Hand-over after the visit to a contract powder coater. They run two shifts with their own fitters and pay for every repair. They want a reciprocator that stands beside the booth and sweeps four automatic electrostatic guns up and down while work passes on the conveyor. The guns are part of the order; their controllers and powder feed stay in the customer's cabinet.

**Must do**
- Stroke 2.1 m, speed settable from 0.1 to 0.78 m/s, payload 25 kg at the gun carrier.
- Guns no higher than 550 mm above the floor at the bottom of the stroke.
- Even gun spacing settable by hand from 240 to 330 mm. Nozzles reach 850 mm beyond the column; each gun also moves in and out by 120 mm.
- No falling load when power fails.

**Must fit**
- Ceiling 3.3 m, floor space 850 x 850 mm, mass under 220 kg so that two people can push it back for cleaning.
- The floor has two tracks of 20 x 20 mm angle, ridge up, 568 mm apart. A row of 13 mm locating holes runs 86 mm outside one track.
- Supply 230 V single phase, 1 kW. Gun feed is 12 V at 18 kHz through three-pole GX16 plugs; powder hose has 11 mm bore, air hose is 4 mm.

**Surroundings**
- Fine, charged powder everywhere. All exposed metal around the guns must be earthed below 100 ohms.
- Routine adjustment of the lift with hand tools, without stripping the column. Wearing parts should be ordinary trade items.

**Business**
- 120 machines a year. Selling price about €9,500, so works cost should stay near €5,500.
- We are a sheet-metal and machine shop. We can't plane or grind anything longer than 1 m, and there is no money for press tools.

---

## What the stroke and payload ask for

The payload weighs 25 × 9.81 = 245 N. The guns stand well ahead of their carrier, so I add 20 N m for their overhang (about 4 × 0.5 kg × 9.81 × 0.65 m = 13 N m, plus rods and hoses) and double both for reversals.

The column's height is a sum: deck 358.5, buffer 40, free run 80.5, carriage 212, stroke 2,100, free run 78.5, buffer 40. That puts the guide's top at 2,909.5 mm. The head and cap bring it to 3,034, and the wheels ride 7 mm above the floor: 3,041 mm in all.

## Moving 25 kg at 0.78 m/s

| Option | Result |
|---|---|
| Ball screw, 32 mm diameter and lead | needs 1,460 rpm; whirling limits it to about 800 rpm over 2.3 m |
| Toothed belt | works, but damage means a whole new belt |
| Roller chain, no balance weight | motor also lifts about 13 kg of carriage |
| **Roller chain with balance weight** | motor lifts only the payload; chain is repaired link by link |

The chain is 10A over two 21-tooth sprockets of 106.5 mm pitch diameter. The counterweight is 85 mm square steel, 230 mm long: 13 kg before pockets are cut, close to the bare carriage.

A 0.75 kW, 1,400 rpm motor through a 10:1 worm gives 1,400/60/10 × 21 × 15.875 = 778 mm/s. Its 5.1 N m becomes 5.1 × 10 × 0.81 / 0.0533 ≈ 780 N at the chain. Lifting takes 245 N, which leaves 535 N for friction and reversing. The 1,170 N peak puts 62 N m on the output shaft; its 8 x 25 mm sprocket key then sees about 27 MPa in shear. The reducer's rating must be confirmed against that torque.

A 50:1 worm might hold the load by itself, but gives only 0.16 m/s. The 10:1 worm can run back, so the motor has an 8 N m spring brake. The payload asks 245 × 0.0533 / 10 = 1.3 N m of it.

## A straight guide without a planing machine

Profile rails need a machined seat over 2 m long, which this shop can't make and the price won't carry. I use plain 100 x 100 x 4 mm square tube, with the counterweight running inside it.

Eight acetal rollers, 45 mm across, run on its four faces. Each has two 6000 bearings. Slotted axle holes and M5 set screws take up the tube's tolerance.

The carrier hangs 120 mm ahead of the chain. The moment is 2 × (245 × 0.12 + 20) = 99 N m; over 150 mm between rollers that is 660 N per roller, or 330 N per bearing. At peak pull the head carries 2.6 kN, 53 mm ahead of the tube's centre, which adds 138 N m. The tube's top then moves 237,000 × 2,536² / (2 × 210,000 × 2.26 million) ≈ 1.6 mm.

## Standing on the customer's tracks

Four V-groove wheels run on the ridges, 600 mm apart lengthwise. Even with all 25 kg at x = 900 mm, the tipping moment about the front wheels is 245 × 0.6 = 147 N m. The other 152 kg, taken at the tube's centre, resist with 1,491 × 0.255 = 380 N m. The heavy motor and reducer lie low in the housing. A 12 mm pin tip drops 14 mm into a floor hole.

## Carrying and setting four guns

The guns hang 116 mm below a 30 mm aluminium cross bar, which brings them lower than mounting on top would. Each has its own 20 mm rod and split clamp. Bores are 0.15 mm over nominal, so loosened clamps slide on drawn tube. A stop pin keeps each rod's tail away from the cable chains.

Inside each gun, a potted cascade makes the high voltage. An acetal powder tube is also the tie rod that draws body and rear mount together. Its ring nut is acetal and the air barb nylon, since metal there would sit unearthed in the insulating mount.

The metal plugs and sockets under the rods hang in nylon clips, so the lead's earth core is clamped to their shells. Even 20 m of 0.5 mm² copper has only 0.0175 × 20 / 0.5 = 0.7 ohm.

## Keeping powder out

Rubber lips close the two slots in the column. Acetal ploughs lift them ahead of the carriage arms. A fan blows filtered air through the console.

## Pieces, materials and processes

At 120 a year, laser cutting and folding need no dedicated press tools. Most folds use an inside radius equal to the sheet thickness. The 480 gun bodies a year call for small moulds, whose price has still to be set against that number.

| Family | Material | Process and its demand |
|---|---|---|
| Housing, covers, console shell, arch channels | DC01, 1.2 and 1.5 mm | laser, fold or roll; reliefs at flanges; the column covers, 2,543 mm long, need 3 m sheet and a 3 m press brake |
| Base, deck, carriage, head, console back, arch bar | S235, mostly 3 to 10 mm | laser, fold, weld; vents in closed tubes |
| Guide tube | S235 | sawn; roller tracks masked from paint |
| Shafts | C45 | turned, keyways milled |
| Roller spacers | 11SMnPb30 | turned |
| Rollers, nozzles, powder tubes, ring nuts | acetal | turned from rod or tube |
| Bar holders, clamps | 6061-T6, bare | milled, bored, slit |
| Cross bar, rods | 6061-T6, bare | sawn tube |
| Gun plate, keypad frame | 6061-T6, painted | laser, drilled and tapped |
| Gun body, gun mount, sleeve | ABS, PA6-GF30, acetal | moulded; drafted outside and core |

Motor, reducer, chain, sprockets, bearings, inverter, cable chains, cascades and electrodes are bought.

## Leads, hoses and stopping

Each cable chain has 30 links of 45 mm: 1,350 mm against at most 1,090 mm between its end pins. It starts near mid-stroke, so it spans only half the travel. Two arches carry leads and hoses down to the gun sockets.

An inverter sets the speed, and an absolute encoder on the output shaft gives position. Stop button, limit relays and the braking resistor's thermal cut-out open the contactor without the processor. The chain of relays takes up to 40 ms, or 31 mm of travel. Switching 6 mm past the stroke and using 18 mm of buffer leaves about 61 mm below and 59 mm above. Spring brakes of this size take about 30 ms to close, or 23 mm. The 38 and 36 mm that remain need roughly 8 m/s². The brake's 8 N m gives about 8 × 10 / 0.0533 = 1,500 N at the chain; whether that is enough with the rotor's inertia must be worked out.

## Assembly and repair

1. Weld the base and deck; fit wheels, reducer and motor.
2. Stand the guide tube, then lower the carriage over it.
3. Prop the counterweight in the tube, fit the head and join the chain.
4. Fit covers, housing, arches and console.
5. Bolt on the gun plate and hang the cable chains; mount bar, rods and guns.

With the carriage down, three hatches reach the chain tensioner, the lower switch and the front, left-hand (+y) and right-hand roller adjusters. A fourth, in the back above the console, reaches the rear ones with the carriage stopped about 1.3 m up. Without the right-hand and back hatches the main cover would have to come off, and before it the console, arches and rear housing. For chain repair, an 8 mm pin through the tube holds the counterweight.

## Check against the brief

| Target | Verdict |
|---|---|
| Stroke 2.1 m | met: 2,100 mm |
| 0.1 to 0.78 m/s | top speed met by calculation; motor cooling at 0.1 m/s to be tested |
| Payload 25 kg | to be tested; 780 N available for 245 N |
| Lowest guns 550 mm | met: 524 mm |
| Spacing 240 to 330 mm | met: 210 to 376 mm |
| Reach 850 mm, setting 120 mm | met: up to 952 mm, setting 142 mm |
| No falling load | brake sized 6 times over; to be tested |
| Ceiling 3.3 m | met: 3,041 mm |
| Floor 850 x 850 mm | met: 700 x 736 mm with the pin's lug |
| Mass 220 kg | estimated at 177 to 193 kg; to be weighed |
| Tracks and holes | met: wheels 568 mm apart, pin 86 mm outside; skirt clears the ridge by 4 mm |
| 230 V, 1 kW | single phase met; 1 kW missed at peak pull and full speed: 1,170 × 0.778 / 0.81 = 1,124 W at the motor shaft alone. The inverter's torque limit or ramps must hold it lower; power draw to be measured |
| Gun feed and hoses | met: GX16 sockets, barbs for 11 mm and 4 mm hose |
| Earth below 100 ohms | to be measured; the plugs under the rods are tied to an earth core of about 0.7 ohm; each gun's ring nut and air barb are plastic, their threads to be tested |
| Fine, charged powder | not shown: the motor's cooling air comes unfiltered through slots in the base. The buyer must name the dust zone, and motor, brake and resistor be chosen for it |
| Adjustment without stripping | met: four hatches reach the tensioner, the lower switch and all the roller adjusters |
| Trade wearing parts | partly missed: bearings, chain and buffers are standard; rollers, nozzles and ploughs are our own parts. Trade ones must be found or the buyer asked to take ours; life over two shifts is still to be worked out |
| Works cost €5,500 | not costed; parts, labour and moulds must be priced before release; plain tube guide, folded skins and bought drive serve it |

The stopping distance is the tightest margin. Upward there is 2 mm less room; downward the payload works against the brake. Free runs of 50.5 and 45 mm would leave only 8 mm below and 3 mm above once the brake has closed, so the guide tube gives each end at least 30 mm more than that. Its length goes in steps of two chain pitches, or 31.75 mm, because each length of chain has a connecting link at both ends. Each further 10 ms that the brake takes to close costs another 8 mm. Both ends must still be proved at full speed and payload.

design.py (build123d, millimetres) builds the pieces and their assembly, and ends with product, the parts list, where each made piece names the folder of its shop programs. Its other words: bodies: what moves as one, the first standing still; joins: how the copies of a body hold; joints: a tree, each at 0 in the pose drawn; loops: pins that close a linkage; couples: gears, screws, belts and cables; rolls: how it runs on the floor; cables: drawn only; order: each copy with the way it comes from, and how far; show: about six seconds of the product at work; along: threaded on before the wire is fixed; bends: pressed aside as the other moves; digs: goes into the ground; carries: the load of its use; yearly: how many are made in a year; spec: the ratings, loads, sizes and flows of such a product; drives: what moves each axis; tools: tool points with their payload. Part 1 of 5:

FILE: design.py
import cmath
import functools
import math

from build123d import *

# Powder gun reciprocator, 2.1 m stroke. The guns point along +x, the console stands at -x.

X, Y, Z = Vector(1, 0, 0), Vector(0, 1, 0), Vector(0, 0, 1)
SIDES = (-1, 1)
ON_FLOOR = (Align.CENTER, Align.CENTER, Align.MIN)
PITCH = {3: 0.5, 4: 0.7, 5: 0.8, 6: 1, 8: 1.25, 10: 1.5}  # metric coarse threads
CLEAR = {3: 3.4, 4: 4.5, 5: 5.5, 6: 6.6, 8: 9, 10: 11}  # their clearance holes
CLINCH = {5: (6.4, 8.7, 2), 6: (8.7, 11, 4)}  # clinch nuts: hole, body, height
FLATS, HEX_HEAD = {4: 7, 5: 8, 6: 10, 8: 13, 10: 16}, {6: 4, 8: 5.3, 10: 6.4}
CAP_HEAD, BUTTON_HEAD, SOCKET_KEY = {3: 5.5, 4: 7, 5: 8.5, 6: 10, 8: 13}, {3: 5.7, 4: 7.6, 5: 9.5, 6: 10.5}, {3: 2, 4: 2.5, 5: 3, 6: 4, 8: 5}
WASHER, NUT_H = {5: (10, 5.3, 1), 6: (12, 6.4, 1.6), 8: (16, 8.4, 1.6), 10: (20, 10.5, 2)}, {4: 3.2, 8: 6.8, 10: 8.4}
SPRING_WASHER, EARTH_LUG_T = (7.6, 4.6, 0.9), 0.8  # M4
SERRATED_WASHER = (15, 8.4, 0.8)  # M8

# Base
BASE = 700
BASE_TOP = 100
WHEEL_GROOVE = 7  # 90 degrees, for a floor track of angle 20 x 20 laid ridge up, on which the rims run 7 above the floor
BASE_GAP = WHEEL_GROOVE + 4  # the skirt passes over the track's ridge
BASE_T = 3
BASE_UNDER = BASE_TOP - BASE_T
VENTS, VENT_PITCH, VENT_COUNT, VENT_SLOT = [(-250, 80), (56, 80)], 20, 8, (140, 8)  # the motor's cooling air, in and out
RESISTOR_AT, RESISTOR, RESISTOR_SPACING, RESISTOR_FOOT = (-170, -130), (125, 60, 30), 147, 2  # braking resistor
RESISTOR_SCREWS = [(RESISTOR_AT[0] + s * RESISTOR_SPACING / 2, RESISTOR_AT[1]) for s in SIDES]
WHEEL_X, WHEEL_Y, WHEEL_D, WHEEL_W = 300, 284, 80, 30
RAIL_W, RAIL_H, RAIL_L = 76, 72, 680  # wheel channels
BEAM, BEAM_WALL, VENT_HOLE = 40, 3, 5  # square tube of beams and posts
BEAM_L = 2 * WHEEL_Y - RAIL_W
POST_X, POST_Y = (-45, 158), 190
PIN_X, PIN_OUT, PIN_FOOT, PIN_L, PIN_D, PIN_HEAD = 30, 20, 25, 80, 17.8, (24, 5)  # the pin stands raised
PIN_TIP = (12, 15)  # let down, it goes 14 deep into one of a row of 13 mm holes in the floor beside the track
LUG_Z, LUG_W, LUG_T, LUG_BORE = 46, 32, 16, 18
LUG_BOLT_X, LUG_THREAD, THUMB_SCREW = 10, 11, (5, 8, 20, 11.5)  # thread, length, head across and high
PIN_DROP = PIN_FOOT + PIN_L - PIN_HEAD[1] - LUG_Z - LUG_T / 2

# Drive housing and hood
SKIN = 1.5
HOUSING_REAR, HOUSING_FRONT, HOUSING_Y, HOUSING_TOP = -BASE / 2, 200, 240, 360
HOUSING_LIP = 22
WALL_TOP, WALL_FRONT = HOUSING_TOP - SKIN, HOUSING_FRONT - SKIN
WALL_H = WALL_TOP - BASE_TOP
HOOD_FOOT, HOOD_RIDGE = WALL_TOP + 1.2, 593
HATCH_W, HATCH_H, HATCH_EDGE = 185, 165, 9
HATCH_AT = {-1: (96, 258), 1: (-125, 214)}  # the one on +y opens on the motor's terminal box
WALL_BOLTS = [(HATCH_AT[s][0] + x, s * (HOUSING_Y - 12)) for s in SIDES for x in (-55, 20)]  # turned from above, through the hatches
FRONT_SCREWS = [(HOUSING_FRONT + 12, s * 100) for s in SIDES]  # the front comes off, and the reducer slides out there
LID_SCREWS = [(x, s * 224) for x in (-55, 185) for s in SIDES]
HATCH_SCREWS = [(a * (HATCH_W / 2 - HATCH_EDGE), b * (HATCH_H / 2 - HATCH_EDGE)) for a in SIDES for b in SIDES]
INLET_X, INLET_Z, INLET_CUT = -290, 280, (27.5, 32)  # IEC 60320 C14 inlet
HOUSING_EARTH = (-230, 287)
DECK_T, DECK_X, DECK_Y = 10, (-73, 196), 237
DECK_UNDER = WALL_TOP - DECK_T
LID_WAY = (186, 68)  # the lid's opening inside the front cover

# Column covers
COVER_T, COVER_R = 1.2, 3
COVER_REAR, COVER_FRONT, COVER_Y, COVER_TOP = -75, 119, 110, 2904
COVER_H = COVER_TOP - COVER_T - HOUSING_TOP
COVER_RETURN = 16
COVER_LAP, LAP_SCREWS = 24, [(-59, z) for z in range(400, COVER_TOP, 480)]  # the cover is folded in two pieces
SERVICE_Z, SERVICE_X, SERVICE_PLATE, SERVICE_WAY = 560, 35, (140, 350), (116, 300)  # with the carriage down, hatches in front and on both sides open on tensioner, chain, roller adjusters and switch
BACK_HATCH_Z = 1300  # with the carriage stopped there, a hatch in the back opens on the rear roller adjusters
SERVICE_SCREWS = [(a * 45, b * 163) for a in SIDES for b in SIDES]
COVER_TAB, COVER_TAB_W = (25, 127), 40
SPINE_REAR, SPINE_FRONT, SPINE_Y = 112, 193, 75  # the grey front cover
SPINE_TAB, SPINE_TAB_W = (174, 105), 26
CAP_REAR, CAP_FOOT, CAP_TOP = COVER_REAR + COVER_T, 2869, 3034
CAP_L = SPINE_FRONT - CAP_REAR
CAP_SCREW_Y, CAP_SCREW_Z = 58, 2882
SPINE_SCREW_Z = 2856
CAP_NOTCH = (-35, 30)  # lets the carriage run on to its buffers
STRIP_L, STRIP_T, STRIP_REACH, STRIP_WALL, STRIP_GRIP, STRIP_BITE = 2534, 1.5, 34, 2, 10, 0.4  # clip-on lip seal
COVER_GROMMET = (85, 450)
DUCT_Y, DUCT_Z, DUCT_SECTION = 96, (500, 2790), (10, 15)

# Guide tube and head
TUBE_X, TUBE, TUBE_WALL, TUBE_TOP = 45, 100, 4, 2909.5
FOOT_T, FOOT_X, FOOT_Y = 15, (-50, 105), 95
FOOT_TOP = WALL_TOP + FOOT_T
FOOT_BOLTS = [(x, s * 75) for x in (-25, 85) for s in SIDES]
CHAIN_WAY, YOKE_WAY = 40, (22, 60)
# The chain is opened with the carriage on its lower buffers. The prop goes through cover and tube, and the hanger nuts let the counterweight down on it.
PROP_AT, PROP_STORE = (37, 2645.5), (175, -45)  # its holes lie beside the tracks of rollers and bearings; it is kept in the deck
PROP_D, PROP_L, PROP_HEAD = 8, 180, (14, 3)
BUFFERS, BUFFER_D, BUFFER_H, BUFFER_STUD = [(127, s * 46) for s in SIDES], 35, 40, 8
HEAD_T, HEAD_Y, HEAD_DROP = 5, 70, 109
HEAD_TOP = TUBE_TOP + HEAD_T
CAP_COATS = 0.2  # room for the coats between the cap and the head's flanges
HEAD_REAR, HEAD_FRONT = CAP_REAR + COVER_T, SPINE_FRONT - COVER_T - CAP_COATS
HEAD_FLANGE_Y = 64  # the flanges keep off the cap's corners, so that its ends spring over them
HEAD_LUG, LUG_SCREW_X, LUG_SCREW_DOWN = (80, 18), (-24, 0, 24), 10
SHIM_T, SHIMS = 0.5, 3  # the lugs stand wider than the widest tube; one to five shims fill the gap
LUG_Y = {-1: TUBE / 2, 1: TUBE / 2 + SHIMS * SHIM_T}
RISER_L, RISER_W, RISER_H, RISER_Y = 130, 38, 20, 46
BLOCK_H, BLOCK_L, BLOCK_BOLTS, BLOCK_FOOT, BLOCK_BORE = 33.3, 127, 95, 14, 20  # pillow block UCP204
BLOCK_RING, BLOCK_SHORT, BLOCK_SEAT, BLOCK_RIM = 31, 12.7, 47, 28.2
HEAD_Z = HEAD_TOP + RISER_H + BLOCK_H
HEAD_SHAFT_L = 132
LIMIT_SIZE, LIMIT_HOLES, LIMIT_TAIL, LIMIT_SEAT, LIMIT_EYE = (30, 18, 10), 11, 6, 6.5, 16  # flat proximity switches
LIMIT_PAST = 6  # from the carriage's flag at the end of the stroke to the middle of the sensing face
SWITCH_POST = (30, 110)

# Chain drive: roller chain 10A (ISO 606)
CHAIN_PITCH, CHAIN_ROLLER, CHAIN_PIN, CHAIN_INNER, CHAIN_PLATE, CHAIN_H = 15.875, 10.16, 5.08, 9.4, 2, 15
TEETH, TOOTH_W, SPROCKET_OD, SPROCKET_HUB, SPROCKET_L, GRUB_AT = 21, 8.9, 113.5, 70, 30, 15
SPROCKET_R = CHAIN_PITCH / 2 / math.sin(math.pi / TEETH)
SPROCKET_X = TUBE_X + SPROCKET_R
CHAIN_X = SPROCKET_X + SPROCKET_R
UPPER_LINKS, LOWER_LINKS = 161, 163
EYE_W, EYE_ABOVE, EYE_STAND, EYE_HOLE = 13, 7, 16, 5.2  # tongues that take the pins of the connecting links
YOKE, YOKE_BOLT_Y, NOSE_SLOT = (16, 56, 12), 20, 22
PAD_D, PAD_H, PAD_COUNT = 16, 15, 3
SHAFT_D, KEY_W, KEY_H, KEY_SEAT, KEY_TOP = 25, 8, 7, 4, 15.8  # parallel keys DIN 6885
SPROCKET_KEY, REDUCER_KEY = (-10.5, 25), (81, 50)  # middle, length
RATIO, WORM_DROP, CASE_HALF, CASE_W, HOLLOW_L, HOLLOW_D, ADAPTOR = 10, 63, 72, 103, 112, 40, 110  # worm reducer size 63
REDUCER_Y, REDUCER_FEET, CASE_LOW, CASE_RIM, ADAPTOR_T, WORM_D, WORM_WHEEL_D = 81, (100, 85), 102, 8, 8, 28, 97
DRIVE_Z = DECK_UNDER - CASE_HALF
REDUCER_SCREWS = [(SPROCKET_X + a * REDUCER_FEET[0] / 2, REDUCER_Y + b * REDUCER_FEET[1] / 2) for a in SIDES for b in SIDES]
MOTOR_D, MOTOR_L, MOTOR_FLANGE, MOTOR_SPIGOT, MOTOR_BOLTS = 156, 287, 120, 80, 100  # IEC 80 B14
MOTOR_COWL, BRAKE_D, BRAKE_L = 112, 103, 43
MOTOR_SHAFT, MOTOR_SHAFT_L, MOTOR_BOX, MOTOR_BOX_TOP, MOTOR_BOX_AT = 19, 40, 98, 124, 112
MOTOR_GLANDS = [(x, MOTOR_BOX_TOP - 24, -MOTOR_BOX_AT - MOTOR_BOX / 2 - 20) for x in (0, 30)]  # winding, brake
MOTOR_HOLES = [(a * MOTOR_BOLTS / 8 ** 0.5, b * MOTOR_BOLTS / 8 ** 0.5) for a in SIDES for b in SIDES]
STUB_D, STUB_Y, COLLAR_D, END_WASHER = 12, (-85, -45), 32, (36, 6)
ENCODER_Y, ENCODER_D, ENCODER_L, TETHER = -57, 58, 42, 46
TAB_T, TAB_W, TAB_H, TAB_EARTH = 4, 50, 36, (-18, -14)

# Carriage
ARM_Z, ARM_RISE, LIFT = 2125, 45, (-1495, 605)
CARRIAGE_Z = ARM_Z - ARM_RISE
CHANNEL_T, CHANNEL_W, CHANNEL_L, CHANNEL_IN, CHANNEL_OUT, CHANNEL_LIP = 3, 96, 200, 53, 99, 20
FRAME_T, FRAME_EAR = 6, 62
CARRIAGE_HALF = CHANNEL_L / 2 + FRAME_T
LIMIT_Z = [CARRIAGE_Z + end + s * (CARRIAGE_HALF + LIMIT_PAST + LIMIT_EYE) for s, end in zip(SIDES, LIFT)]
FLAG_W = 30  # passes 2.1 from the switches, and keeps them covered through the overrun
ROLLER_D, ROLLER_L, ROLLER_Z, ROLLER_SEAT, ROLLER_BORE = 45, 54, 75, 8, 22
ROLLER_OUT = (TUBE + ROLLER_D) / 2  # set snug, so that a hand can just turn each roller
ROLLER_BEARING, SPACER_D, SPACER_BORE = (10, 15.1, 26, 8), 14, 10.2  # 6000: bore, inner ring, outside, width
ROLLER_PRESS = 0.09  # each bearing also lies between the roller's shoulder and a spacer
ROLLER_FLOAT = 0.3  # room behind each outer ring, so that the axle bolt squeezes the spacers and not the balls
INNER_SPACER = ROLLER_L - 2 * ROLLER_SEAT
AXLE_PLAY = 0.6  # a roller with its spacers slips into the welded and coated channel, and the axle bolt draws the sides on
OUTER_SPACER = (CHANNEL_W - 2 * CHANNEL_T - AXLE_PLAY - INNER_SPACER) / 2 - ROLLER_BEARING[3]
OUTER_SPACER_D, SPACER_NOSE = 20, 2
ADJUSTER_Y, ADJUSTER_L = 37, 20
ARM_Y, ARM_T, ARM_H, ARM_SCREW_Z, ARM_THREAD = 80, 10, 130, (-45, 0, 45), 14
PLATE_X, PLATE_T, PLATE_Y, WING_Z = 228, 8, 95, (-91, -55)
PLATE_EARTH = (198, -64)
ARM_L = PLATE_X - TUBE_X - CHANNEL_W / 2
ARM_NOTCH, AXLE_WAY = FRAME_EAR - CHANNEL_W / 2, 26  # for the frame, and for a socket on the upper axles
PLOUGH_X, PLOUGH_W, PLOUGH_H, PLOUGH_LAND, PLOUGH_TIP, PLOUGH_SEAT = 124, 34, 40, 8, 1, 5  # they ease the slot seal's lip over the arm
PLOUGH_SCREW_X, PLOUGH_THREAD, PLOUGH_GAP, PLOUGH_R = (-4, 4), 9, 21, 3.5

# Counterweight
WEIGHT, WEIGHT_L, WEIGHT_STAND = 85, 230, 22
WEIGHT_ROLL_Z, WEIGHT_POCKET, WEIGHT_SEAT, WEIGHT_BOSS = 93, 32, 25, (13, 0.5)
WEIGHT_ROLL_OUT = (TUBE - ROLLER_BEARING[2]) / 2 - TUBE_WALL - 0.15
ECCENTRIC_THROW, ECCENTRIC_FLANGE = 1, 3  # the bushes set the guide bearings to any bore from 90 to 94
TOP_EYE = CARRIAGE_Z + CARRIAGE_HALF + YOKE[2] + EYE_STAND
WEIGHT_TOP_EYE = 2 * HEAD_Z - TOP_EYE - (UPPER_LINKS - TEETH / 2) * CHAIN_PITCH
WEIGHT_Z = WEIGHT_TOP_EYE - WEIGHT_STAND - WEIGHT_L / 2
WEIGHT_LOW_EYE = 2 * WEIGHT_Z - WEIGHT_TOP_EYE
LOW_EYE = 2 * DRIVE_Z - WEIGHT_LOW_EYE + (LOWER_LINKS - TEETH / 2) * CHAIN_PITCH
UPPER_RUN, LOWER_RUN = HEAD_Z - TOP_EYE, WEIGHT_LOW_EYE - DRIVE_Z

# Console
CONSOLE_REAR, CONSOLE_KNEE, CONSOLE_BROW, CONSOLE_TOP, CONSOLE_CREST = -245, 549, 865, 1015, -110
CONSOLE_R, CORNER_STEP = 15, 15  # inside radius of its upright corners, and the degrees in which their edges are cut
HOOD_SLOPE = math.atan2(HOOD_RIDGE - HOOD_FOOT, COVER_REAR - HOUSING_REAR)
HOOD_L = math.hypot(HOOD_RIDGE - HOOD_FOOT, COVER_REAR - HOUSING_REAR)
HOOD = Plane((HOUSING_REAR, 0, HOOD_FOOT), -Y, (-math.sin(HOOD_SLOPE), 0, math.cos(HOOD_SLOPE)))  # x across, y up the slope
LIP_FROM, LIP_TO, LIP_SLOT = 180, 211, (100, 6)
LIP_SCREWS = [(s * 88, LIP_FROM + 11) for s in SIDES]
HOOD_GROMMETS = [(u, 290) for u in (-32, 0, 50, -66)]
DESK_SLOPE = math.atan2(CONSOLE_TOP - CONSOLE_BROW, CONSOLE_CREST - CONSOLE_REAR)
DESK = Plane((CONSOLE_REAR, 0, CONSOLE_BROW), -Y, (-math.sin(DESK_SLOPE), 0, math.cos(DESK_SLOPE)))
KEYPAD_UP, BEZEL, BEZEL_T, FILM, FILM_T = 111, (190, 165), 5, (178, 153), 0.5
WINDOW_T = 0.25
KEYPAD = DESK.shift_origin(DESK.from_local_coords((0, KEYPAD_UP, 0)))
DESK_WINDOW, BEZEL_SCREWS = (156, 136), [(a * 84, b * 60) for a in SIDES for b in SIDES]
DISPLAYS, DISPLAY_SIZE = [(-42, 49), (-42, 19), (-42, -11), (28, 49)], (50.3, 19, 8)
CURSOR, CURSOR_R, KEY_CAP = (30, -22), 17, 13
KEYS = [(CURSOR[0] + a * CURSOR_R, CURSOR[1] + b * CURSOR_R) for a, b in ((0, 1), (1, 0), (0, -1), (-1, 0))] + [(28, 24), (-32, -44)]
BOARD, BOARD_T, STANDOFF = (150, 130), 1.6, 5
BOARD_HOLES = [(a * 70, b * 60) for a in SIDES for b in SIDES if b < 0] + [(70, 60), (-70, 34), (0, 2)]
PLUG_ROW, PLUG_H, PLUGS = -57, 8, {"inverter": -56, "encoder": -34, "limits": -6, "stop": 20, "coil": 39, "supply": 54}  # terminals behind the board
ROCKER_AT, ROCKER_CUT, STOP_AT, STOP_D = (-193, 562), (22.2, 30.2), (-150, 560), 16
BACK_T, BACK_Y, BACK_FOOT, BACK_FLANGE = 5, 104, 610, 31
BACK_SCREWS = [(s * 80, z) for s in SIDES for z in (625, 960)]
CREST_SCREWS = [(-96, s * 80) for s in SIDES]
UNIT_FOOT = 4  # electrical units on the console's back: middle, size and screw spacing
INVERTER, CONTACTOR, SUPPLY = ((48, 735), (85, 142, 113), 156), ((-55, 795), (45, 58, 57), 72), ((-55, 690), (51, 78, 28), 92)
EARTH_AT, CONSOLE_EARTH = (-10, 650), (-110, 640)
FILTERS_AT, FILTER, FILTER_T, FILTER_SEAT = [(-175, 605), (-130, 868)], 84, 10, 3  # cooling air in and out on the +y flank
FAN, FAN_T, FAN_FLANGE, FAN_BORE, FAN_HUB = 80, 25, 4, 76.4, 35
FAN_SCREWS = [(a * 35.75, b * 35.75) for a in SIDES for b in SIDES]

# Arches and cable chains
ARCH_Y, ARCH_W, ARCH_R, ARCH_DEPTH, ARCH_Z, ARCH_LEAN, ARCH_LEG, ARCH_KNEE, ARCH_FOOT = 186, 88, 96.5, 26, 1635, 14, 845, 60, 745
BAR_T, BAR_H, BAR_Z, BAR_BOLT_Y = 8, 36, 1602, 80
ARCH_X = COVER_REAR - BAR_T - SKIN - ARCH_R
STRAP_W, STRAP_FIRST, STRAP_PITCH, STRAP_COUNT = 25, 15, 160, 6
LEAN = math.radians(ARCH_LEAN)
ARCH_FOOT_X = ARCH_X - ARCH_R * math.cos(LEAN) + ARCH_LEG * math.sin(LEAN) + ARCH_KNEE * (1 - math.cos(LEAN))
BRACKET_T, BRACKET_H, BRACKET_LEGS, BRACKET_BOLT = 3, 30, (44, 90), 28
SOCKET_UP, SOCKET_Y, SOCKET_D, SOCKET_PLATE = 5, (-30, -6), 16, 50  # GX16 sockets for the gun leads
SOCKET_OUT = (ARCH_DEPTH + SKIN) / 2
LINK_PITCH, LINK_H, LINK_W, LINK_INNER, LINK_BAR, LINK_PIN, LINK_R, LINKS = 45, 35, 88, 75, (18, 5), 12, 70, 30  # cable chain 25 x 75
END_L, END_SCREWS, END_COMB = 40, [(27, s * 22) for s in SIDES], (7, 4, 10)  # leads and hoses are tied to the comb's teeth
FIXED_PIN = (COVER_REAR + LINK_H / 2, BAR_Z - 24)
MOVING_PIN = (PLATE_X - LINK_H / 2, ARM_Z + WING_Z[1] - END_L)

# Gun bars
CROSS_X, CROSS_Z, CROSS_D, CROSS_WALL, CROSS_L = 272, 2128, 30, 3, 1190
HOLDER_Y, HOLDER_W, HOLDER_H, HOLDER_SCREW_Z = 55, 30, 48, 14
HOLDER_BACK = PLATE_X + PLATE_T - CROSS_X
CLAMP_W, CLAMP_HEAD, CLAMP_UP, CLAMP_DOWN, CLAMP_WAIST, SLIT, SLIT_SCREW = 32, 46, 36, 28, 20, 2, 9
ROD_DROP, ROD_D, ROD_WALL, ROD_REAR, ROD_L = 46, 20, 3, 180, 550
CLAMP_PLAY = 0.15  # a loosened clamp slides on drawn tube to EN 754-7
CROSS_BORE, ROD_BORE = CROSS_D + CLAMP_PLAY, ROD_D + CLAMP_PLAY
CAP_SKIN, CAP_END, CAP_DEEP = 1.5, 4, 14
GUN_PITCH, GUN_X, GUN_DROP = 280, 800, 70
KNOB_L, KNOB_HEAD = 40, (14, 10)
KNOB_TIP, KNOB_HOLE = 6.2, 8.2  # the knob's screw passes through one wall of the rod and presses on the other
ROD_BACK = 80  # a pin stops each rod before its tail gets to the cable chains and arches
STOP_PIN_D, STOP_PIN_L, STOP_PIN_WALL, STOP_PIN_CHAMFER, STOP_PIN_SLOT = 4, 30, 0.8, 0.75, 0.48  # ISO 8752
STOP_PIN_X = CROSS_X + CLAMP_W / 2 + ROD_BACK + STOP_PIN_D / 2
PIGTAIL_X, INLINE_D, INLINE_L, CLIP_W, CLIP_WALL = 450, 18, 28, 12, 2  # the gun's own lead is plugged in under its rod
GUN_Y = [(k - 1.5) * GUN_PITCH for k in range(4)]
ROD_Z = CROSS_Z - ROD_DROP
GUN_Z = ROD_Z - GUN_DROP
INLINE_Z = ROD_Z - (ROD_D + INLINE_D) / 2 - 1.5 * CLIP_WALL

# Gun, along its own x from the rear of the yellow body
BODY_L, BODY_R, BODY_WALL, BODY_DRAFT, CORE_DRAFT, BODY_SLANT = 180, 20, 2.4, 0.3, 0.55, 10
BODY_ROWS = [(-6, 47, 13), (35, 47, 13), (38, 43.5, 13), (75, 43.5, 13), (83, 37, 13), (154, 37, 13), (173, 21.2, 19.5), (BODY_L, 21.2, 19.5)]  # x, top, radius of the back
RIB_FIRST, RIB_PITCH, RIB_COUNT, RIB_W, RIB_DEEP = 121, 6, 9, 3.6, 1.2
PANEL_DEEP, FLANK_PANEL, FLANK_LINE = 0.5, [(36, 12), (139, 12), (120, 30), (36, 30)], (8, 1)
GRIP_X, GRIP_TOP, GRIP_R = (105, 177), 2, 9
NECK_D, NECK_PITCH, NECK_L, NECK_BORE, NECK_RUN_OUT = 32, 1.5, 16, 26, 3
MOUNT_L, MOUNT_SPIGOT, MOUNT_NECK, MOUNT_NECK_W, MOUNT_SOCKET, MOUNT_D, KNOB_X, KNOB_BOSS = 60, 16, (-78, -50), 22, (-120, -52), 29, -98, 26
MOUNT_NECK_SIDE = [(2 - MOUNT_L, 33), (MOUNT_NECK[1] + 8, 33), (MOUNT_NECK[1] - 4, GUN_DROP), (MOUNT_NECK[0], GUN_DROP), (MOUNT_NECK[0], 46)]
CASCADE_Z, CASCADE_D, CASCADE_X, BARB_Z, BARB_THREAD = 20, 20, (-47, 118), -13.8, 10
STICK_Z, STICK_D, STICK_X, CONTACT_D = 12, 8, (110, 171), 3  # the cascade's potted resistor, and the sprung pin from it to the electrode's ring
MOUNT_FLOOR, SOCKET_DEEP = 4, ROD_REAR + ROD_L - GUN_X - MOUNT_SOCKET[0]
POWDER_D, POWDER_BORE, POWDER_X, POWDER_THREADS = 14, 10, (-80, 202), (24, 16)  # M14 x 1 at both ends
NOSE_SPIGOT, NOSE_L, NOSE_D, NOSE_WAY, NOSE_WAYS = 8, 20, 29, 10, {1: 3.1, -1: 2.5}  # contact pin above, rinsing air below
AIR_BORE, AIR_GRIP, AIR_BEND = 1.6, 6, 100  # the rinsing air's tube
DISC_PROUD = 0.3  # the nozzle presses on the electrode's ring alone, which seals both its faces
DISC_D, DISC_T, STEM_D, STEM_END, NEEDLE_END = 24, 5, 6, 294, 303
NOZZLE_D, NOZZLE_BORE, NOZZLE_BARREL, NOZZLE_SHOULDER, NOZZLE_END = 16, 12, 21, 262, 283
NOZZLE_X = BODY_L + NECK_L + NOSE_L
SLEEVE_X, SLEEVE_D, SLEEVE_CONE, SLEEVE_TIP = (BODY_L + 0.5, 271), 39, (252, 36), 20
SLEEVE_THREAD = (NECK_RUN_OUT + 1.5, NECK_L + 2)
FLUTE_X, FLUTES, FLUTE_W = (193, 211), 36, 1.8
RING_D, RING_L, CONNECTOR_D, CONNECTOR_HUB, CONNECTOR_L, HOSE_D = 19, 11, 18, 14, 42, 12  # for 11 mm powder hose
CONNECTOR_BORE, CONNECTOR_THREAD, CONNECTOR_FLOOR, POWDER_PITCH = 9, 10.5, 12.1, 1
SEAL_T = 4  # the powder tube's end squeezes the connector's washer to 3.1


# ---------------------------------------------------------------- features

def at(point, way=Z, across=None):
    """A place whose z points along way."""
    return Plane(point, x_dir=across, z_dir=way).location


def block(xs, ys, zs, mode=Mode.ADD):
    """A box between two values on each axis."""
    with Locations((sum(xs) / 2, sum(ys) / 2, sum(zs) / 2)):
        Box(*(abs(b - a) for a, b in (xs, ys, zs)), mode=mode)


def boss(start, way, d, length, mode=Mode.ADD):
    with Locations(at(start, way)):
        Cylinder(d / 2, length, align=ON_FLOOR, mode=mode)


def cone(start, way, d, length, draft=CORE_DRAFT, mode=Mode.ADD):
    """A boss or a core pin that narrows along its way."""
    with Locations(at(start, way)):
        Cone(d / 2, d / 2 - length * math.tan(math.radians(draft)), length, align=ON_FLOOR, mode=mode)


def holes(points, way, d, depth):
    with Locations(*[at(p, way) for p in points]):
        Cylinder(d / 2, depth, align=ON_FLOOR, mode=Mode.SUBTRACT)


def tapped(points, way, d, depth):
    """Blind threads: the core hole runs three pitches deeper and ends in the drill's point."""
    core, deeper = d - PITCH[d], depth + 3 * PITCH[d]
    holes(points, way, core, deeper)
    with Locations(*[at(Vector(p) + way * deeper, way) for p in points]):
        Cone(core / 2, 0, 0.3 * core, align=ON_FLOOR, mode=Mode.SUBTRACT)
    holes(points, way, d, depth)


def mirrored(half):
    """A whole outline from its half on the +y side."""
    return half + [(x, -y) for x, y in half[::-1]]


def outline(plane, points, radius=0):
    with BuildSketch(plane, mode=Mode.PRIVATE) as sketch:
        Polygon(*points, align=None)
        if radius:
            fillet(sketch.vertices(), radius)
    return sketch.sketch


def folded(plane, points, t, radius=None):
    """The section of sheet t thick that lies left of a line through points; its inside radius is t unless one is given."""
    radius = radius or t
    near = [Vector(*p) for p in points]
    ways = [(b - a).normalized() for a, b in zip(near, near[1:])]
    lefts = [Vector(-w.Y, w.X) for w in ways]
    far = [p + (m + n) * (t / (1 + m.dot(n))) for p, m, n in zip(near, lefts[:1] + lefts, lefts + lefts[-1:])]
    with BuildSketch(plane, mode=Mode.PRIVATE) as sketch:
        Polygon(*[(p.X, p.Y) for p in near + far[::-1]], align=None)
        for k in range(1, len(near) - 1):
            outer, inner = (near[k], far[k]) if ways[k - 1].cross(ways[k]).Z > 0 else (far[k], near[k])
            fillet(sketch.vertices().sort_by_distance(outer)[0], radius + t)
            fillet(sketch.vertices().sort_by_distance(inner)[0], radius)
    return sketch.sketch


def side_flange(side, xs, y, z, reach, t, up):
    """A level flange on a side wall whose outer face is at side * y. It reaches out (+) or in (-) from the wall's top (up = 1) or foot (up = -1) at z, with reliefs."""
    block((xs[0] - 1.5 * t, xs[1] + 1.5 * t), (side * (y - t - 1), side * (y + 1)), (z - up * 3 * t, z + up), Mode.SUBTRACT)
    heel = side * (y if reach < 0 else y - t)
    points = [(heel, z - up * 4 * t), (heel, z), (side * (y + reach), z)]
    extrude(folded(Plane.YZ.offset(xs[0]), points if side * reach * up < 0 else points[::-1], t), xs[1] - xs[0], dir=X)


def turned(points, bore=()):
    """The half section of a turned piece from (diameter, z) along its outside, and back along its bore."""
    inside = list(bore) or [(0, points[-1][1]), (0, points[0][1])]
    return outline(Plane.XZ, [(d / 2, z) for d, z in [*points, *inside]])


def bush(outside, bore, length, edge=0.3):
    with BuildPart() as part:
        Cylinder(outside / 2, length, align=ON_FLOOR)
        if edge:
            chamfer(part.edges().filter_by(GeomType.CIRCLE), edge)
        holes([(0, 0, 0)], Z, bore, length)
    return part.part


def square_tube(side, wall, length):
    with BuildPart() as part:
        with BuildSketch():
            RectangleRounded(side, side, 2 * wall)
            RectangleRounded(side - 2 * wall, side - 2 * wall, wall, mode=Mode.SUBTRACT)
        extrude(amount=length)
    return part.part


def keyway(middle, length):
    """A seat for a parallel key on the +x side of a shaft that lies along z."""
    with BuildSketch(Plane.YZ.offset(SHAFT_D / 2 - KEY_SEAT), mode=Mode.PRIVATE) as seat:
        with Locations((0, middle)):
            SlotOverall(length, KEY_W, rotation=90)
    extrude(seat.sketch, KEY_H, mode=Mode.SUBTRACT)


# ---------------------------------------------------------------- base

def make_base_tray():
    half, bend = BASE / 2, 2 * BASE_T
    with BuildPart() as part:
        skirt = [(half, BASE_GAP), (half, BASE_TOP), (-half, BASE_TOP), (-half, BASE_GAP)]
        for plane in (Plane.XZ, Plane.YZ):
            extrude(folded(plane, skirt, BASE_T), half - bend - 1, both=True)
        for s in SIDES:  # the skirts meet edge to edge at the corners
            across, wall, high = (BASE_T + 0.2 - half, half - BASE_T - 0.2), (s * (half - BASE_T), s * half), (BASE_GAP, BASE_TOP - bend - 1)
            block(across, wall, high)
            block(wall, across, high)
        with BuildSketch(Plane.XY.offset(BASE_UNDER)):
            with Locations(*VENTS), GridLocations(VENT_PITCH, 0, VENT_COUNT, 1):
                SlotOverall(*VENT_SLOT, rotation=90)
        extrude(amount=BASE_T, mode=Mode.SUBTRACT)
        holes([(*p, BASE_UNDER) for p in WALL_BOLTS], Z, CLINCH[6][0], BASE_T)
        holes([(*p, BASE_UNDER) for p in FRONT_SCREWS + RESISTOR_SCREWS], Z, CLINCH[5][0], BASE_T)
        holes([(PIN_X + s * LUG_BOLT_X, -half, LUG_Z) for s in SIDES], Y, CLEAR[6], BASE_T)
    return part.part


def make_wheel_channel():
    with BuildPart() as part:
        extrude(folded(Plane.YZ, [(RAIL_W / 2, -RAIL_H), (RAIL_W / 2, 0), (-RAIL_W / 2, 0), (-RAIL_W / 2, -RAIL_H)], BASE_T), RAIL_L / 2, both=True)
        holes([(s * WHEEL_X, -RAIL_W / 2, WHEEL_D / 2 - BASE_UNDER) for s in SIDES], Y, 10.5, RAIL_W)
    return part.part


def make_cross_beam():
    with BuildPart() as part:
        add(square_tube(BEAM, BEAM_WALL, BEAM_L))
        holes([(BEAM / 2, 0, BEAM_L / 2)], -X, VENT_HOLE, BEAM_WALL)  # vent for welding
    return part.part


def make_post():
    with BuildPart() as part:
        add(square_tube(BEAM, BEAM_WALL, DECK_UNDER - BASE_TOP))
        holes([(BEAM / 2, 0, BEAM)], -X, VENT_HOLE, BEAM_WALL)  # vent for welding
    return part.part


def deck_screws():
    return LID_SCREWS + [(x, s * y) for x, y in (COVER_TAB, SPINE_TAB) for s in SIDES]


def make_deck():
    with BuildPart() as part:
        extrude(outline(Plane.XY, mirrored([(x, DECK_Y) for x in DECK_X]), 5), DECK_T, dir=Z)
        holes([(TUBE_X, 0, 0)], Z, CHAIN_WAY, DECK_T)
        with BuildSketch():  # takes the lower yoke when the buffers are squeezed
            with Locations((CHAIN_X, 0)):
                RectangleRounded(*YOKE_WAY, 3)
        extrude(amount=DECK_T, mode=Mode.SUBTRACT)
        holes([(*p, 0) for p in FOOT_BOLTS + REDUCER_SCREWS + BUFFERS], Z, 8, DECK_T)
        holes([(*PROP_STORE, 0)], Z, CLEAR[8], DECK_T)
        holes([(*p, 0) for p in deck_screws()], Z, 5, DECK_T)
    return part.part


def make_switch_post():
    with BuildPart() as part:
        Box(*SWITCH_POST, HEAD_T, align=(Align.CENTER, Align.MIN, Align.MIN))
        holes([(s * LIMIT_HOLES / 2, LIMIT_Z[0] - WALL_TOP, 0) for s in SIDES], Z, 3, HEAD_T)
    return part.part


def make_encoder_tab():
    with BuildPart() as part:
        Box(TAB_W, TAB_H, TAB_T, align=(Align.CENTER, Align.MAX, Align.MIN))
        holes([(0, TETHER - CASE_HALF, 0), (*TAB_EARTH, 0)], Z, 4, TAB_T)
    return part.part


def make_pin_lug():
    """The pin stands on z; the flat back lies on the skirt."""
    with BuildPart() as part:
        with BuildSketch():
            Circle(LUG_W / 2)
            Rectangle(LUG_W, PIN_OUT, align=(Align.CENTER, Align.MIN))
        extrude(amount=LUG_T / 2, both=True)
        holes([(0, 0, -LUG_T / 2)], Z, LUG_BORE, LUG_T)
        holes([(0, 0, 0)], X, THUMB_SCREW[0], LUG_W / 2)
        tapped([(s * LUG_BOLT_X, PIN_OUT, 0) for s in SIDES], -Y, 6, LUG_THREAD)
    return part.part


def make_locating_pin():
    (tip, long), (head, high) = PIN_TIP, PIN_HEAD
    with BuildPart() as part:
        revolve(turned([(tip - 4, 0), (tip, 3), (tip, long), (PIN_D - 2, long), (PIN_D, long + 1), (PIN_D, PIN_L - high), (head, PIN_L - high), (head, PIN_L - 1), (head - 2, PIN_L)]), Axis.Z)
    return part.part


# ---------------------------------------------------------------- drive housing

def housing_side(side):
    """A side wall's floor flange and hatch, and the corner that clears the front's bend."""
    x, z = HATCH_AT[side][0], HATCH_AT[side][1] - BASE_TOP
    with BuildSketch(Plane.XZ.offset(-side * HOUSING_Y), mode=Mode.PRIVATE) as hatch:
        with Locations((x, z)):
            RectangleRounded(HATCH_W - 4 * HATCH_EDGE, HATCH_H - 4 * HATCH_EDGE, 10)
    extrude(hatch.sketch, SKIN, dir=Y * -side, mode=Mode.SUBTRACT)
    holes([(x + u, side * HOUSING_Y, z + v) for u, v in HATCH_SCREWS], Y * -side, CLINCH[5][0], SKIN)
    side_flange(side, (HOUSING_REAR + 38, WALL_FRONT - 15), HOUSING_Y, 0, -HOUSING_LIP, SKIN, -1)
    holes([(*p, 0) for p in WALL_BOLTS if p[1] * side > 0], Z, 8, SKIN)
    extrude(outline(Plane.XZ, [(WALL_FRONT - 2, WALL_H), (WALL_FRONT, WALL_H), (WALL_FRONT, WALL_H - 2)]), HOUSING_Y, both=True, mode=Mode.SUBTRACT)


def make_housing_wall():
    """The rear wall and the -y side."""
    with BuildPart() as part:
        extrude(folded(Plane.XY, [(HOUSING_REAR, HOUSING_Y), (HOUSING_REAR, -HOUSING_Y), (WALL_FRONT, -HOUSING_Y)], SKIN), WALL_H, dir=Z)
        housing_side(-1)
    return part.part


def make_housing_side():
    with BuildPart() as part:
        block((HOUSING_REAR + SKIN, WALL_FRONT), (HOUSING_Y - SKIN, HOUSING_Y), (0, WALL_H))
        housing_side(1)
        with Locations((INLET_X, HOUSING_Y, INLET_Z - BASE_TOP)):
            Box(INLET_CUT[0], 2 * SKIN, INLET_CUT[1], mode=Mode.SUBTRACT)
        holes([(HOUSING_EARTH[0], HOUSING_Y, HOUSING_EARTH[1] - BASE_TOP)], -Y, CLEAR[4], SKIN)
    return part.part


def make_hood():
    """Rear slope and two side gables from one blank."""
    with BuildPart() as part:
        edges = []
        for s in SIDES:
            corner, apex, toe = Vector(HOUSING_REAR, s * HOUSING_Y, HOOD_FOOT), Vector(COVER_REAR, s * COVER_Y, HOOD_RIDGE), Vector(COVER_REAR, s * HOUSING_Y, HOOD_FOOT)
            along, fall = (apex - corner).normalized(), (toe - apex).normalized()
            normal = X.cross(fall) * s
            on_slope, on_gable = HOOD.z_dir.cross(along) * -s, normal.cross(along) * s
            leg = 2 * SKIN * math.tan(math.radians(normal.get_angle(HOOD.z_dir)) / 2) + 0.5
            start, end = corner + along * 4, apex - along * 5
            gable = [start + on_gable * leg, corner + X * 6 + fall / 2, toe + fall / 2, apex + fall * 6, end + on_gable * leg]
            extrude(Face(Wire.make_polygon(gable)), SKIN, dir=-normal)
            plane = Plane(start, on_slope, along * -s)
            legs = [plane.to_local_coords(start + way * leg) for way in (on_slope, on_gable)]
            crease = [(legs[0].X, legs[0].Y), (0, 0), (legs[1].X, legs[1].Y)]
            extrude(folded(plane, crease if legs[1].Y < 0 else crease[::-1], SKIN), (end - start).length, dir=along)
            edges.append([corner - Y * s * 6, start + on_slope * leg, end + on_slope * leg, apex - Y * s * 4 - HOOD.y_dir * 2])
        extrude(Face(Wire.make_polygon(edges[0] + edges[1][::-1])), SKIN, dir=-HOOD.z_dir)
        holes([HOOD.from_local_coords(p) for p in LIP_SCREWS], -HOOD.z_dir, CLINCH[5][0], SKIN)
        holes([HOOD.from_local_coords(p) for p in HOOD_GROMMETS], -HOOD.z_dir, 20, SKIN)
    return part.part


def make_hood_cheek():
    wide, high = HOUSING_Y - COVER_Y, HOOD_RIDGE - HOOD_FOOT
    inside = wide - SKIN * math.hypot(wide, high) / high
    with BuildPart() as part:
        low = WALL_TOP - HOOD_FOOT
        extrude(outline(Plane.XY, [(0, low), (inside, low), (inside, 0), (2, (inside - 2) * high / wide), (0, (inside - 2) * high / wide)]), SKIN / 2, both=True)
    return part.part


def make_housing_front():
    high = HOUSING_TOP - BASE_TOP
    with BuildPart() as part:
        extrude(folded(Plane.XZ, [(HOUSING_FRONT, 3 * SKIN), (HOUSING_FRONT, high), (COVER_REAR, high)], SKIN), HOUSING_Y, both=True)
        extrude(folded(Plane.XZ, [(WALL_FRONT, 4 * SKIN), (WALL_FRONT, 0), (HOUSING_FRONT + HOUSING_LIP, 0)], SKIN), POST_Y - 30, both=True)
        for s in SIDES:
            block((HOUSING_FRONT - SKIN, HOUSING_FRONT), (s * (POST_Y - 28), s * HOUSING_Y), (0, 4 * SKIN))
        column = mirrored([(COVER_REAR - 9, FOOT_Y + 5), (FOOT_X[1] + 5, FOOT_Y + 5), (FOOT_X[1] + 5, LID_WAY[1]), LID_WAY])
        extrude(outline(Plane.XY.offset(high), column, 4), SKIN, dir=-Z, mode=Mode.SUBTRACT)
        holes([(*p, high) for p in deck_screws()], -Z, CLEAR[6], SKIN)
        holes([(*p, 0) for p in FRONT_SCREWS], Z, CLEAR[6], SKIN)
    return part.part


def make_access_plate():
    with BuildPart() as part:
        with BuildSketch():
            RectangleRounded(HATCH_W, HATCH_H, 4)
        extrude(amount=SKIN)
        holes([(*p, 0) for p in HATCH_SCREWS], Z, CLEAR[5], SKIN)
    return part.part


# ---------------------------------------------------------------- guide tube and head

def tube_holes():
    """x, height above the foot and diameter of the holes through both side walls."""
    found = [(x, TUBE_TOP - LUG_SCREW_DOWN, 5) for x in LUG_SCREW_X] + [(*PROP_AT, CLEAR[8])]
    return [(x, z - FOOT_TOP, d) for x, z, d in found]


def make_guide_tube():
    """The rollers' tracks are masked from the coat."""
    with BuildPart() as part:
        add(square_tube(TUBE, TUBE_WALL, TUBE_TOP - FOOT_TOP))
        for x, z, d in tube_holes():
            holes([(x, -TUBE / 2, z)], Y, d, TUBE)
    return part.part


def make_prop_pin():
    head, high = PROP_HEAD
    with BuildPart() as part:
        revolve(turned([(PROP_D, -PROP_L), (PROP_D, 0), (head, 0), (head, high)]), Axis.Z)
    return part.part


def make_foot_plate():
    with BuildPart() as part:
        extrude(outline(Plane.XY, mirrored([(x, FOOT_Y) for x in FOOT_X]), 6), FOOT_T, dir=Z)
        holes([(TUBE_X, 0, 0)], Z, CHAIN_WAY, FOOT_T)
        holes([(*p, 0) for p in FOOT_BOLTS], Z, CLEAR[8], FOOT_T)
    return part.part


def head_screws():
    """Cover screws in the head's flanges, each with the way it comes from."""
    return [((x, s * CAP_SCREW_Y, z), way) for x, z, way in ((HEAD_REAR, CAP_SCREW_Z, -X), (HEAD_FRONT, CAP_SCREW_Z, X), (HEAD_FRONT, SPINE_SCREW_Z, X)) for s in SIDES]


def make_head_plate():
    with BuildPart() as part:
        extrude(folded(Plane.XZ, [(HEAD_FRONT, -HEAD_DROP), (HEAD_FRONT, 0), (HEAD_REAR, 0), (HEAD_REAR, -HEAD_DROP)], HEAD_T), HEAD_Y, both=True)
        for xs in ((HEAD_REAR, HEAD_REAR + 3 * HEAD_T), (HEAD_FRONT - 3 * HEAD_T, HEAD_FRONT)):
            for s in SIDES:
                block(xs, (s * HEAD_FLANGE_Y, s * HEAD_Y), (-HEAD_DROP, 0), Mode.SUBTRACT)
        with BuildSketch():
            with Locations((SPROCKET_X, 0)):
                RectangleRounded(2 * SPROCKET_R + 32, 32, 6)
        extrude(amount=-HEAD_T, mode=Mode.SUBTRACT)
        holes([(*p, 0) for p in BUFFERS], -Z, 8, HEAD_T)
        for point, way in head_screws():
            holes([Vector(point) - Z * HEAD_TOP], -way, 5, HEAD_T)
        holes([(HEAD_REAR, s * LIMIT_HOLES / 2, LIMIT_Z[1] - HEAD_TOP) for s in SIDES], X, 3, HEAD_T)
        block((HEAD_FRONT - HEAD_T, HEAD_FRONT), (-15, 15), (-HEAD_DROP, -50), Mode.SUBTRACT)  # lets a driver through to the limit switch
    return part.part


def lug_plate(t, hole):
    with BuildPart() as part:
        Box(*HEAD_LUG, t, align=(Align.CENTER, Align.MAX, Align.CENTER))
        holes([(x, -LUG_SCREW_DOWN, -t / 2) for x in LUG_SCREW_X], Z, hole, t)
    return part.part


def make_head_lug():
    return lug_plate(HEAD_T, CLEAR[5])


def make_head_shim():
    return lug_plate(SHIM_T, CLEAR[6])


def make_bearing_riser():
    with BuildPart() as part:
        Box(RISER_L, RISER_W, RISER_H, align=ON_FLOOR)
        holes([(s * BLOCK_BOLTS / 2, 0, 0) for s in SIDES], Z, 10, RISER_H)
        holes([(BUFFERS[0][0] - SPROCKET_X, 0, 0)], Z, CLEAR[8], RISER_H)  # for the end of the buffer's stud
    return part.part


def make_head_shaft():
    end, shoulder, journal = HEAD_SHAFT_L / 2, RISER_Y - BLOCK_SHORT, BLOCK_BORE - 0.02
    half = [(SHAFT_D - 0.02, shoulder - 0.5), (SHAFT_D - 1.02, shoulder), (journal, shoulder), (journal, end - 1), (journal - 2, end)]
    with BuildPart() as part:
        revolve(turned([(d, -z) for d, z in half[::-1]] + half), Axis.Z)
        keyway(*SPROCKET_KEY)
    return part.part


def make_output_shaft():
    seat, stub, end, collar = SHAFT_D - 0.02, STUB_D - 0.02, REDUCER_Y + HOLLOW_L / 2 - 2, (TOOTH_W / 2, REDUCER_Y - HOLLOW_L / 2)
    with BuildPart() as part:
        revolve(turned([(stub - 1, STUB_Y[0]), (stub, STUB_Y[0] + 0.5), (stub, STUB_Y[1]), (seat - 2, STUB_Y[1]), (seat, STUB_Y[1] + 1), (seat, collar[0]),
                        (COLLAR_D, collar[0]), (COLLAR_D, collar[1]), (seat, collar[1]), (seat, end - 1), (seat - 2, end)]), Axis.Z)
        keyway(*SPROCKET_KEY)
        keyway(*REDUCER_KEY)
        tapped([(0, 0, end)], -Z, 10, 20)
    return part.part


def make_end_washer():
    return bush(END_WASHER[0], CLEAR[10], END_WASHER[1], 0)


# ---------------------------------------------------------------- carriage and counterweight

def make_roller_channel():
    half = CHANNEL_W / 2
    with BuildPart() as part:
        extrude(folded(Plane.XY, mirrored([(CHANNEL_OUT, half - CHANNEL_LIP), (CHANNEL_OUT, half), (CHANNEL_IN, half)]), CHANNEL_T), CHANNEL_L / 2, both=True)
        with BuildSketch(Plane.YZ.offset(CHANNEL_IN)):  # the rollers reach through to the tube
            with GridLocations(0, 2 * ROLLER_Z, 1, 2):
                RectangleRounded(ROLLER_L + 6, 38, 3)
        extrude(amount=CHANNEL_T, mode=Mode.SUBTRACT)
        with BuildSketch(Plane.XZ):  # the axles slide 1.5 each way
            with Locations((ROLLER_OUT, 0)), GridLocations(0, 2 * ROLLER_Z, 1, 2):
                SlotCenterToCenter(3, 10.5)
        extrude(amount=half, both=True, mode=Mode.SUBTRACT)
        holes([(CHANNEL_OUT, a * ADJUSTER_Y, b * ROLLER_Z) for a in SIDES for b in (-1, 0, 1)], -X, 5, CHANNEL_T)  # adjusters, and between them the flag's screws
    return part.part


def make_switch_flag():
    with BuildPart() as part:
        with BuildSketch():
            Rectangle(FLAG_W, 2 * CARRIAGE_HALF)
            RectangleRounded(CHANNEL_W - 2 * CHANNEL_T, FLAG_W, 3)
        extrude(amount=SKIN)
        holes([(s * ADJUSTER_Y, 0, 0) for s in SIDES], Z, CLEAR[5], SKIN)
    return part.part


def make_carriage_frame():
    out, nose = CHANNEL_OUT, CHAIN_X - TUBE_X
    with BuildPart() as part:
        extrude(outline(Plane.XY, mirrored([(-out, 54), (-76, 54), (-54, out), (FRAME_EAR, out), (FRAME_EAR, 70), (out, 54), (nose + 12, 30), (nose + 12, NOSE_SLOT / 2), (nose - 12, NOSE_SLOT / 2)]), 4), FRAME_T, dir=Z)
        with BuildSketch():
            RectangleRounded(2 * CHANNEL_IN - 1, 2 * CHANNEL_IN - 1, 8)
        extrude(amount=FRAME_T, mode=Mode.SUBTRACT)
        holes([(nose, s * YOKE_BOLT_Y, 0) for s in SIDES], Z, CLEAR[8], FRAME_T)
    return part.part


def make_carriage_arm():
    with BuildPart() as part:
        Box(ARM_L, ARM_H, ARM_T, align=(Align.MIN, Align.CENTER, Align.CENTER))
        block((0, ARM_NOTCH), (ROLLER_Z - ARM_RISE, ARM_H / 2), (-ARM_T / 2, ARM_T / 2), Mode.SUBTRACT)
        with BuildSketch(), Locations((0, ROLLER_Z - ARM_RISE)):
            SlotCenterToCenter(2 * ROLLER_OUT - CHANNEL_W, AXLE_WAY)
        extrude(amount=ARM_T / 2, both=True, mode=Mode.SUBTRACT)
        tapped([(ARM_L, y, 0) for y in ARM_SCREW_Z], -X, 5, ARM_THREAD)
        for s in SIDES:
            tapped(plough_threads(s), Y * -s, 3, PLOUGH_THREAD)
    return part.part


def plough_threads(edge):
    return [(PLOUGH_X + x - PLATE_X + ARM_L, edge * ARM_H / 2, 0) for x in PLOUGH_SCREW_X]


def plough_outline():
    half = ARM_T / 2
    return outline(Plane.YZ, [(-half, 0), (half, 0), (half, PLOUGH_LAND), (PLOUGH_TIP - half, PLOUGH_H), (-half, PLOUGH_H)])


def make_seal_plough():
    with BuildPart() as part:
        extrude(plough_outline(), PLOUGH_W / 2, both=True)
        holes([(x, 0, 0) for x in PLOUGH_SCREW_X], Z, CLEAR[3], PLOUGH_SEAT)
        with BuildSketch(Plane.XZ), Locations((0, PLOUGH_SEAT)):  # the screws' heads lie between two prongs
            RectangleRounded(PLOUGH_GAP, PLOUGH_H, PLOUGH_R, align=(Align.CENTER, Align.MIN))
        extrude(amount=ARM_T, both=True, mode=Mode.SUBTRACT)
    return part.part


def make_roller():
    seat, end, inner = ROLLER_BEARING[2] - ROLLER_PRESS, ROLLER_L / 2, INNER_SPACER / 2 - ROLLER_FLOAT
    half = [(seat + 1, end), (seat, end - 0.5), (seat, inner), (ROLLER_BORE, inner)]
    with BuildPart() as part:
        revolve(turned([(ROLLER_D - 3, -end), (ROLLER_D, 1.5 - end), (ROLLER_D, end - 1.5), (ROLLER_D - 3, end)], half + [(d, -z) for d, z in half[::-1]]), Axis.Z)
    return part.part


def make_inner_spacer():
    return bush(SPACER_D, SPACER_BORE, INNER_SPACER)

def make_outer_spacer():
    """Its nose bears on the inner ring only, its wide end on the slotted channel."""
    with BuildPart() as part:
        side = [(SPACER_D, 0), (SPACER_D, SPACER_NOSE), (OUTER_SPACER_D - 1, SPACER_NOSE), (OUTER_SPACER_D, SPACER_NOSE + 0.5), (OUTER_SPACER_D, OUTER_SPACER - 0.3), (OUTER_SPACER_D - 0.6, OUTER_SPACER)]
        revolve(turned(side, [(SPACER_BORE, OUTER_SPACER), (SPACER_BORE, 0)]), Axis.Z)
    return part.part


def make_chain_yoke():
    """A bar for two bolts, with a tongue for the chain between them."""
    with BuildPart() as part:
        Box(*YOKE, align=ON_FLOOR)
        Box(YOKE[0], EYE_W, YOKE[2] + EYE_STAND + EYE_ABOVE, align=ON_FLOOR)
        holes([(0, s * YOKE_BOLT_Y, 0) for s in SIDES], Z, CLEAR[8], YOKE[2])
        holes([(0, -EYE_W / 2, YOKE[2] + EYE_STAND)], Y, EYE_HOLE, EYE_W)
    return part.part


def make_tension_pad():
    return bush(PAD_D, 8.5, PAD_H, 0.5)


def weight_rollers():
    """Seats of the counterweight's eight eccentric bushes: left-handed at one end, right-handed at the other."""
    return [Rot(0, 0, 90 * k) * at((WEIGHT_SEAT, s * WEIGHT_ROLL_OUT, s * WEIGHT_ROLL_Z), X, Y * s) for k in range(4) for s in SIDES]


def make_counterweight():
    with BuildPart() as part:
        Box(WEIGHT, WEIGHT, WEIGHT_L)
        Box(YOKE[0], EYE_W, WEIGHT_L + 2 * (WEIGHT_STAND + EYE_ABOVE))  # the tongues pass into the chain's ways in foot and head
        holes([(0, -EYE_W / 2, s * (WEIGHT_L / 2 + WEIGHT_STAND)) for s in SIDES], Y, EYE_HOLE, EYE_W)
        for seat in weight_rollers():
            with BuildSketch(Plane(seat).offset(-WEIGHT_BOSS[1])):
                with Locations((WEIGHT_POCKET / 2, 0)):
                    SlotCenterToCenter(WEIGHT_POCKET, WEIGHT_POCKET)
            extrude(amount=WEIGHT / 2, mode=Mode.SUBTRACT)
            boss(seat.position, -Plane(seat).z_dir, *WEIGHT_BOSS)  # bears on the inner ring only
            tapped([seat.position], -Plane(seat).z_dir, 6, 12)
    return part.part


# ---------------------------------------------------------------- column covers

def cover_side(side):
    """A side wall's foot tab, and its hole for the arch's bracket."""
    side_flange(side, (COVER_TAB[0] - COVER_TAB_W / 2, COVER_TAB[0] + COVER_TAB_W / 2), COVER_Y, 0, COVER_TAB[1] + 10 - COVER_Y, COVER_T, -1)
    holes([(COVER_TAB[0], side * COVER_TAB[1], 0)], Z, CLEAR[6], COVER_T)
    holes([(ARCH_FOOT_X + BRACKET_BOLT, side * COVER_Y, ARCH_FOOT + BRACKET_H / 2 - HOUSING_TOP)], Y * -side, CLINCH[6][0], COVER_T)


def service_opening(place):
    """A hatch's opening and the holes for its nuts, in a cover that stands on z = 0."""
    face = Plane(Pos(0, 0, -HOUSING_TOP) * place)
    with BuildSketch(face, mode=Mode.PRIVATE) as opening:
        RectangleRounded(*SERVICE_WAY, 10)
    extrude(opening.sketch, -COVER_T, mode=Mode.SUBTRACT)
    holes([face.from_local_coords(p) for p in SERVICE_SCREWS], -face.z_dir, CLINCH[5][0], COVER_T)


def make_column_hatch():
    with BuildPart() as part:
        with BuildSketch():
            RectangleRounded(*SERVICE_PLATE, 4)
        extrude(amount=COVER_T)
        holes([(*p, 0) for p in SERVICE_SCREWS], Z, CLEAR[5], COVER_T)
    return part.part


def make_column_cover():
    """The back and one side, with a lap to which the other side is screwed."""
    lap = COVER_Y - COVER_T
    with BuildPart() as part:
        line = [(COVER_REAR + COVER_LAP, lap), (COVER_REAR, lap), (COVER_REAR, -COVER_Y), (COVER_FRONT, -COVER_Y), (COVER_FRONT, COVER_RETURN - COVER_Y)]
        extrude(folded(Plane.XY, line, COVER_T, COVER_R), COVER_H, dir=Z)
        cover_side(-1)
        for place in SERVICE_HATCHES[2:]:
            service_opening(place)
        holes([(x, lap, z - HOUSING_TOP) for x, z in LAP_SCREWS], -Y, CLINCH[5][0], COVER_T)
        for points, d in (([(s * CAP_SCREW_Y, CAP_SCREW_Z) for s in SIDES], CLEAR[6]), ([(s * BAR_BOLT_Y, BAR_Z) for s in SIDES], CLINCH[6][0]), (BACK_SCREWS, CLINCH[5][0]), ([COVER_GROMMET], 20)):
            holes([(COVER_REAR, y, z - HOUSING_TOP) for y, z in points], X, d, COVER_T)
    return part.part


def make_column_side():
    with BuildPart() as part:
        line = [(COVER_FRONT, COVER_Y - COVER_RETURN), (COVER_FRONT, COVER_Y), (COVER_REAR + COVER_R + COVER_T, COVER_Y)]
        extrude(folded(Plane.XY, line, COVER_T, COVER_R), COVER_H, dir=Z)
        cover_side(1)
        holes([(x, COVER_Y, z - HOUSING_TOP) for x, z in LAP_SCREWS], -Y, CLEAR[6], COVER_T)
        service_opening(SERVICE_HATCHES[1])
        holes([(TUBE_X + PROP_AT[0], COVER_Y, PROP_AT[1] - HOUSING_TOP)], -Y, 20, COVER_T)
    return part.part


def make_cover_shoulder():
    """Closes the orange cover's top beside the cap."""
    with BuildPart() as part:
        block((COVER_REAR, COVER_FRONT), (SPINE_Y + 0.5, COVER_Y), (-COVER_T / 2, COVER_T / 2))
        fillet(part.edges().filter_by(Axis.Z).group_by(Axis.Y)[-1], COVER_R + COVER_T)
        block((PLOUGH_X - PLOUGH_W / 2 - 3, COVER_FRONT), (SPINE_Y, COVER_Y - COVER_RETURN), (-COVER_T, COVER_T), Mode.SUBTRACT)  # lets the plough through in an overrun
    return part.part


def make_front_cover():
    with BuildPart() as part:
        extrude(folded(Plane.XY, [(SPINE_REAR, -SPINE_Y), (SPINE_FRONT, -SPINE_Y), (SPINE_FRONT, SPINE_Y), (SPINE_REAR, SPINE_Y)], COVER_T, COVER_R), CAP_FOOT - 1 - HOUSING_TOP, dir=Z)
        for s in SIDES:
            side_flange(s, (SPINE_TAB[0] - SPINE_TAB_W / 2, SPINE_TAB[0] + SPINE_TAB_W / 2), SPINE_Y, 0, SPINE_TAB[1] + 10 - SPINE_Y, COVER_T, -1)
            holes([(SPINE_TAB[0], s * SPINE_TAB[1], 0)], Z, CLEAR[6], COVER_T)
            holes([(SPINE_FRONT, s * CAP_SCREW_Y, SPINE_SCREW_Z - HOUSING_TOP)], -X, CLEAR[6], COVER_T)
        service_opening(SERVICE_HATCHES[0])
    return part.part
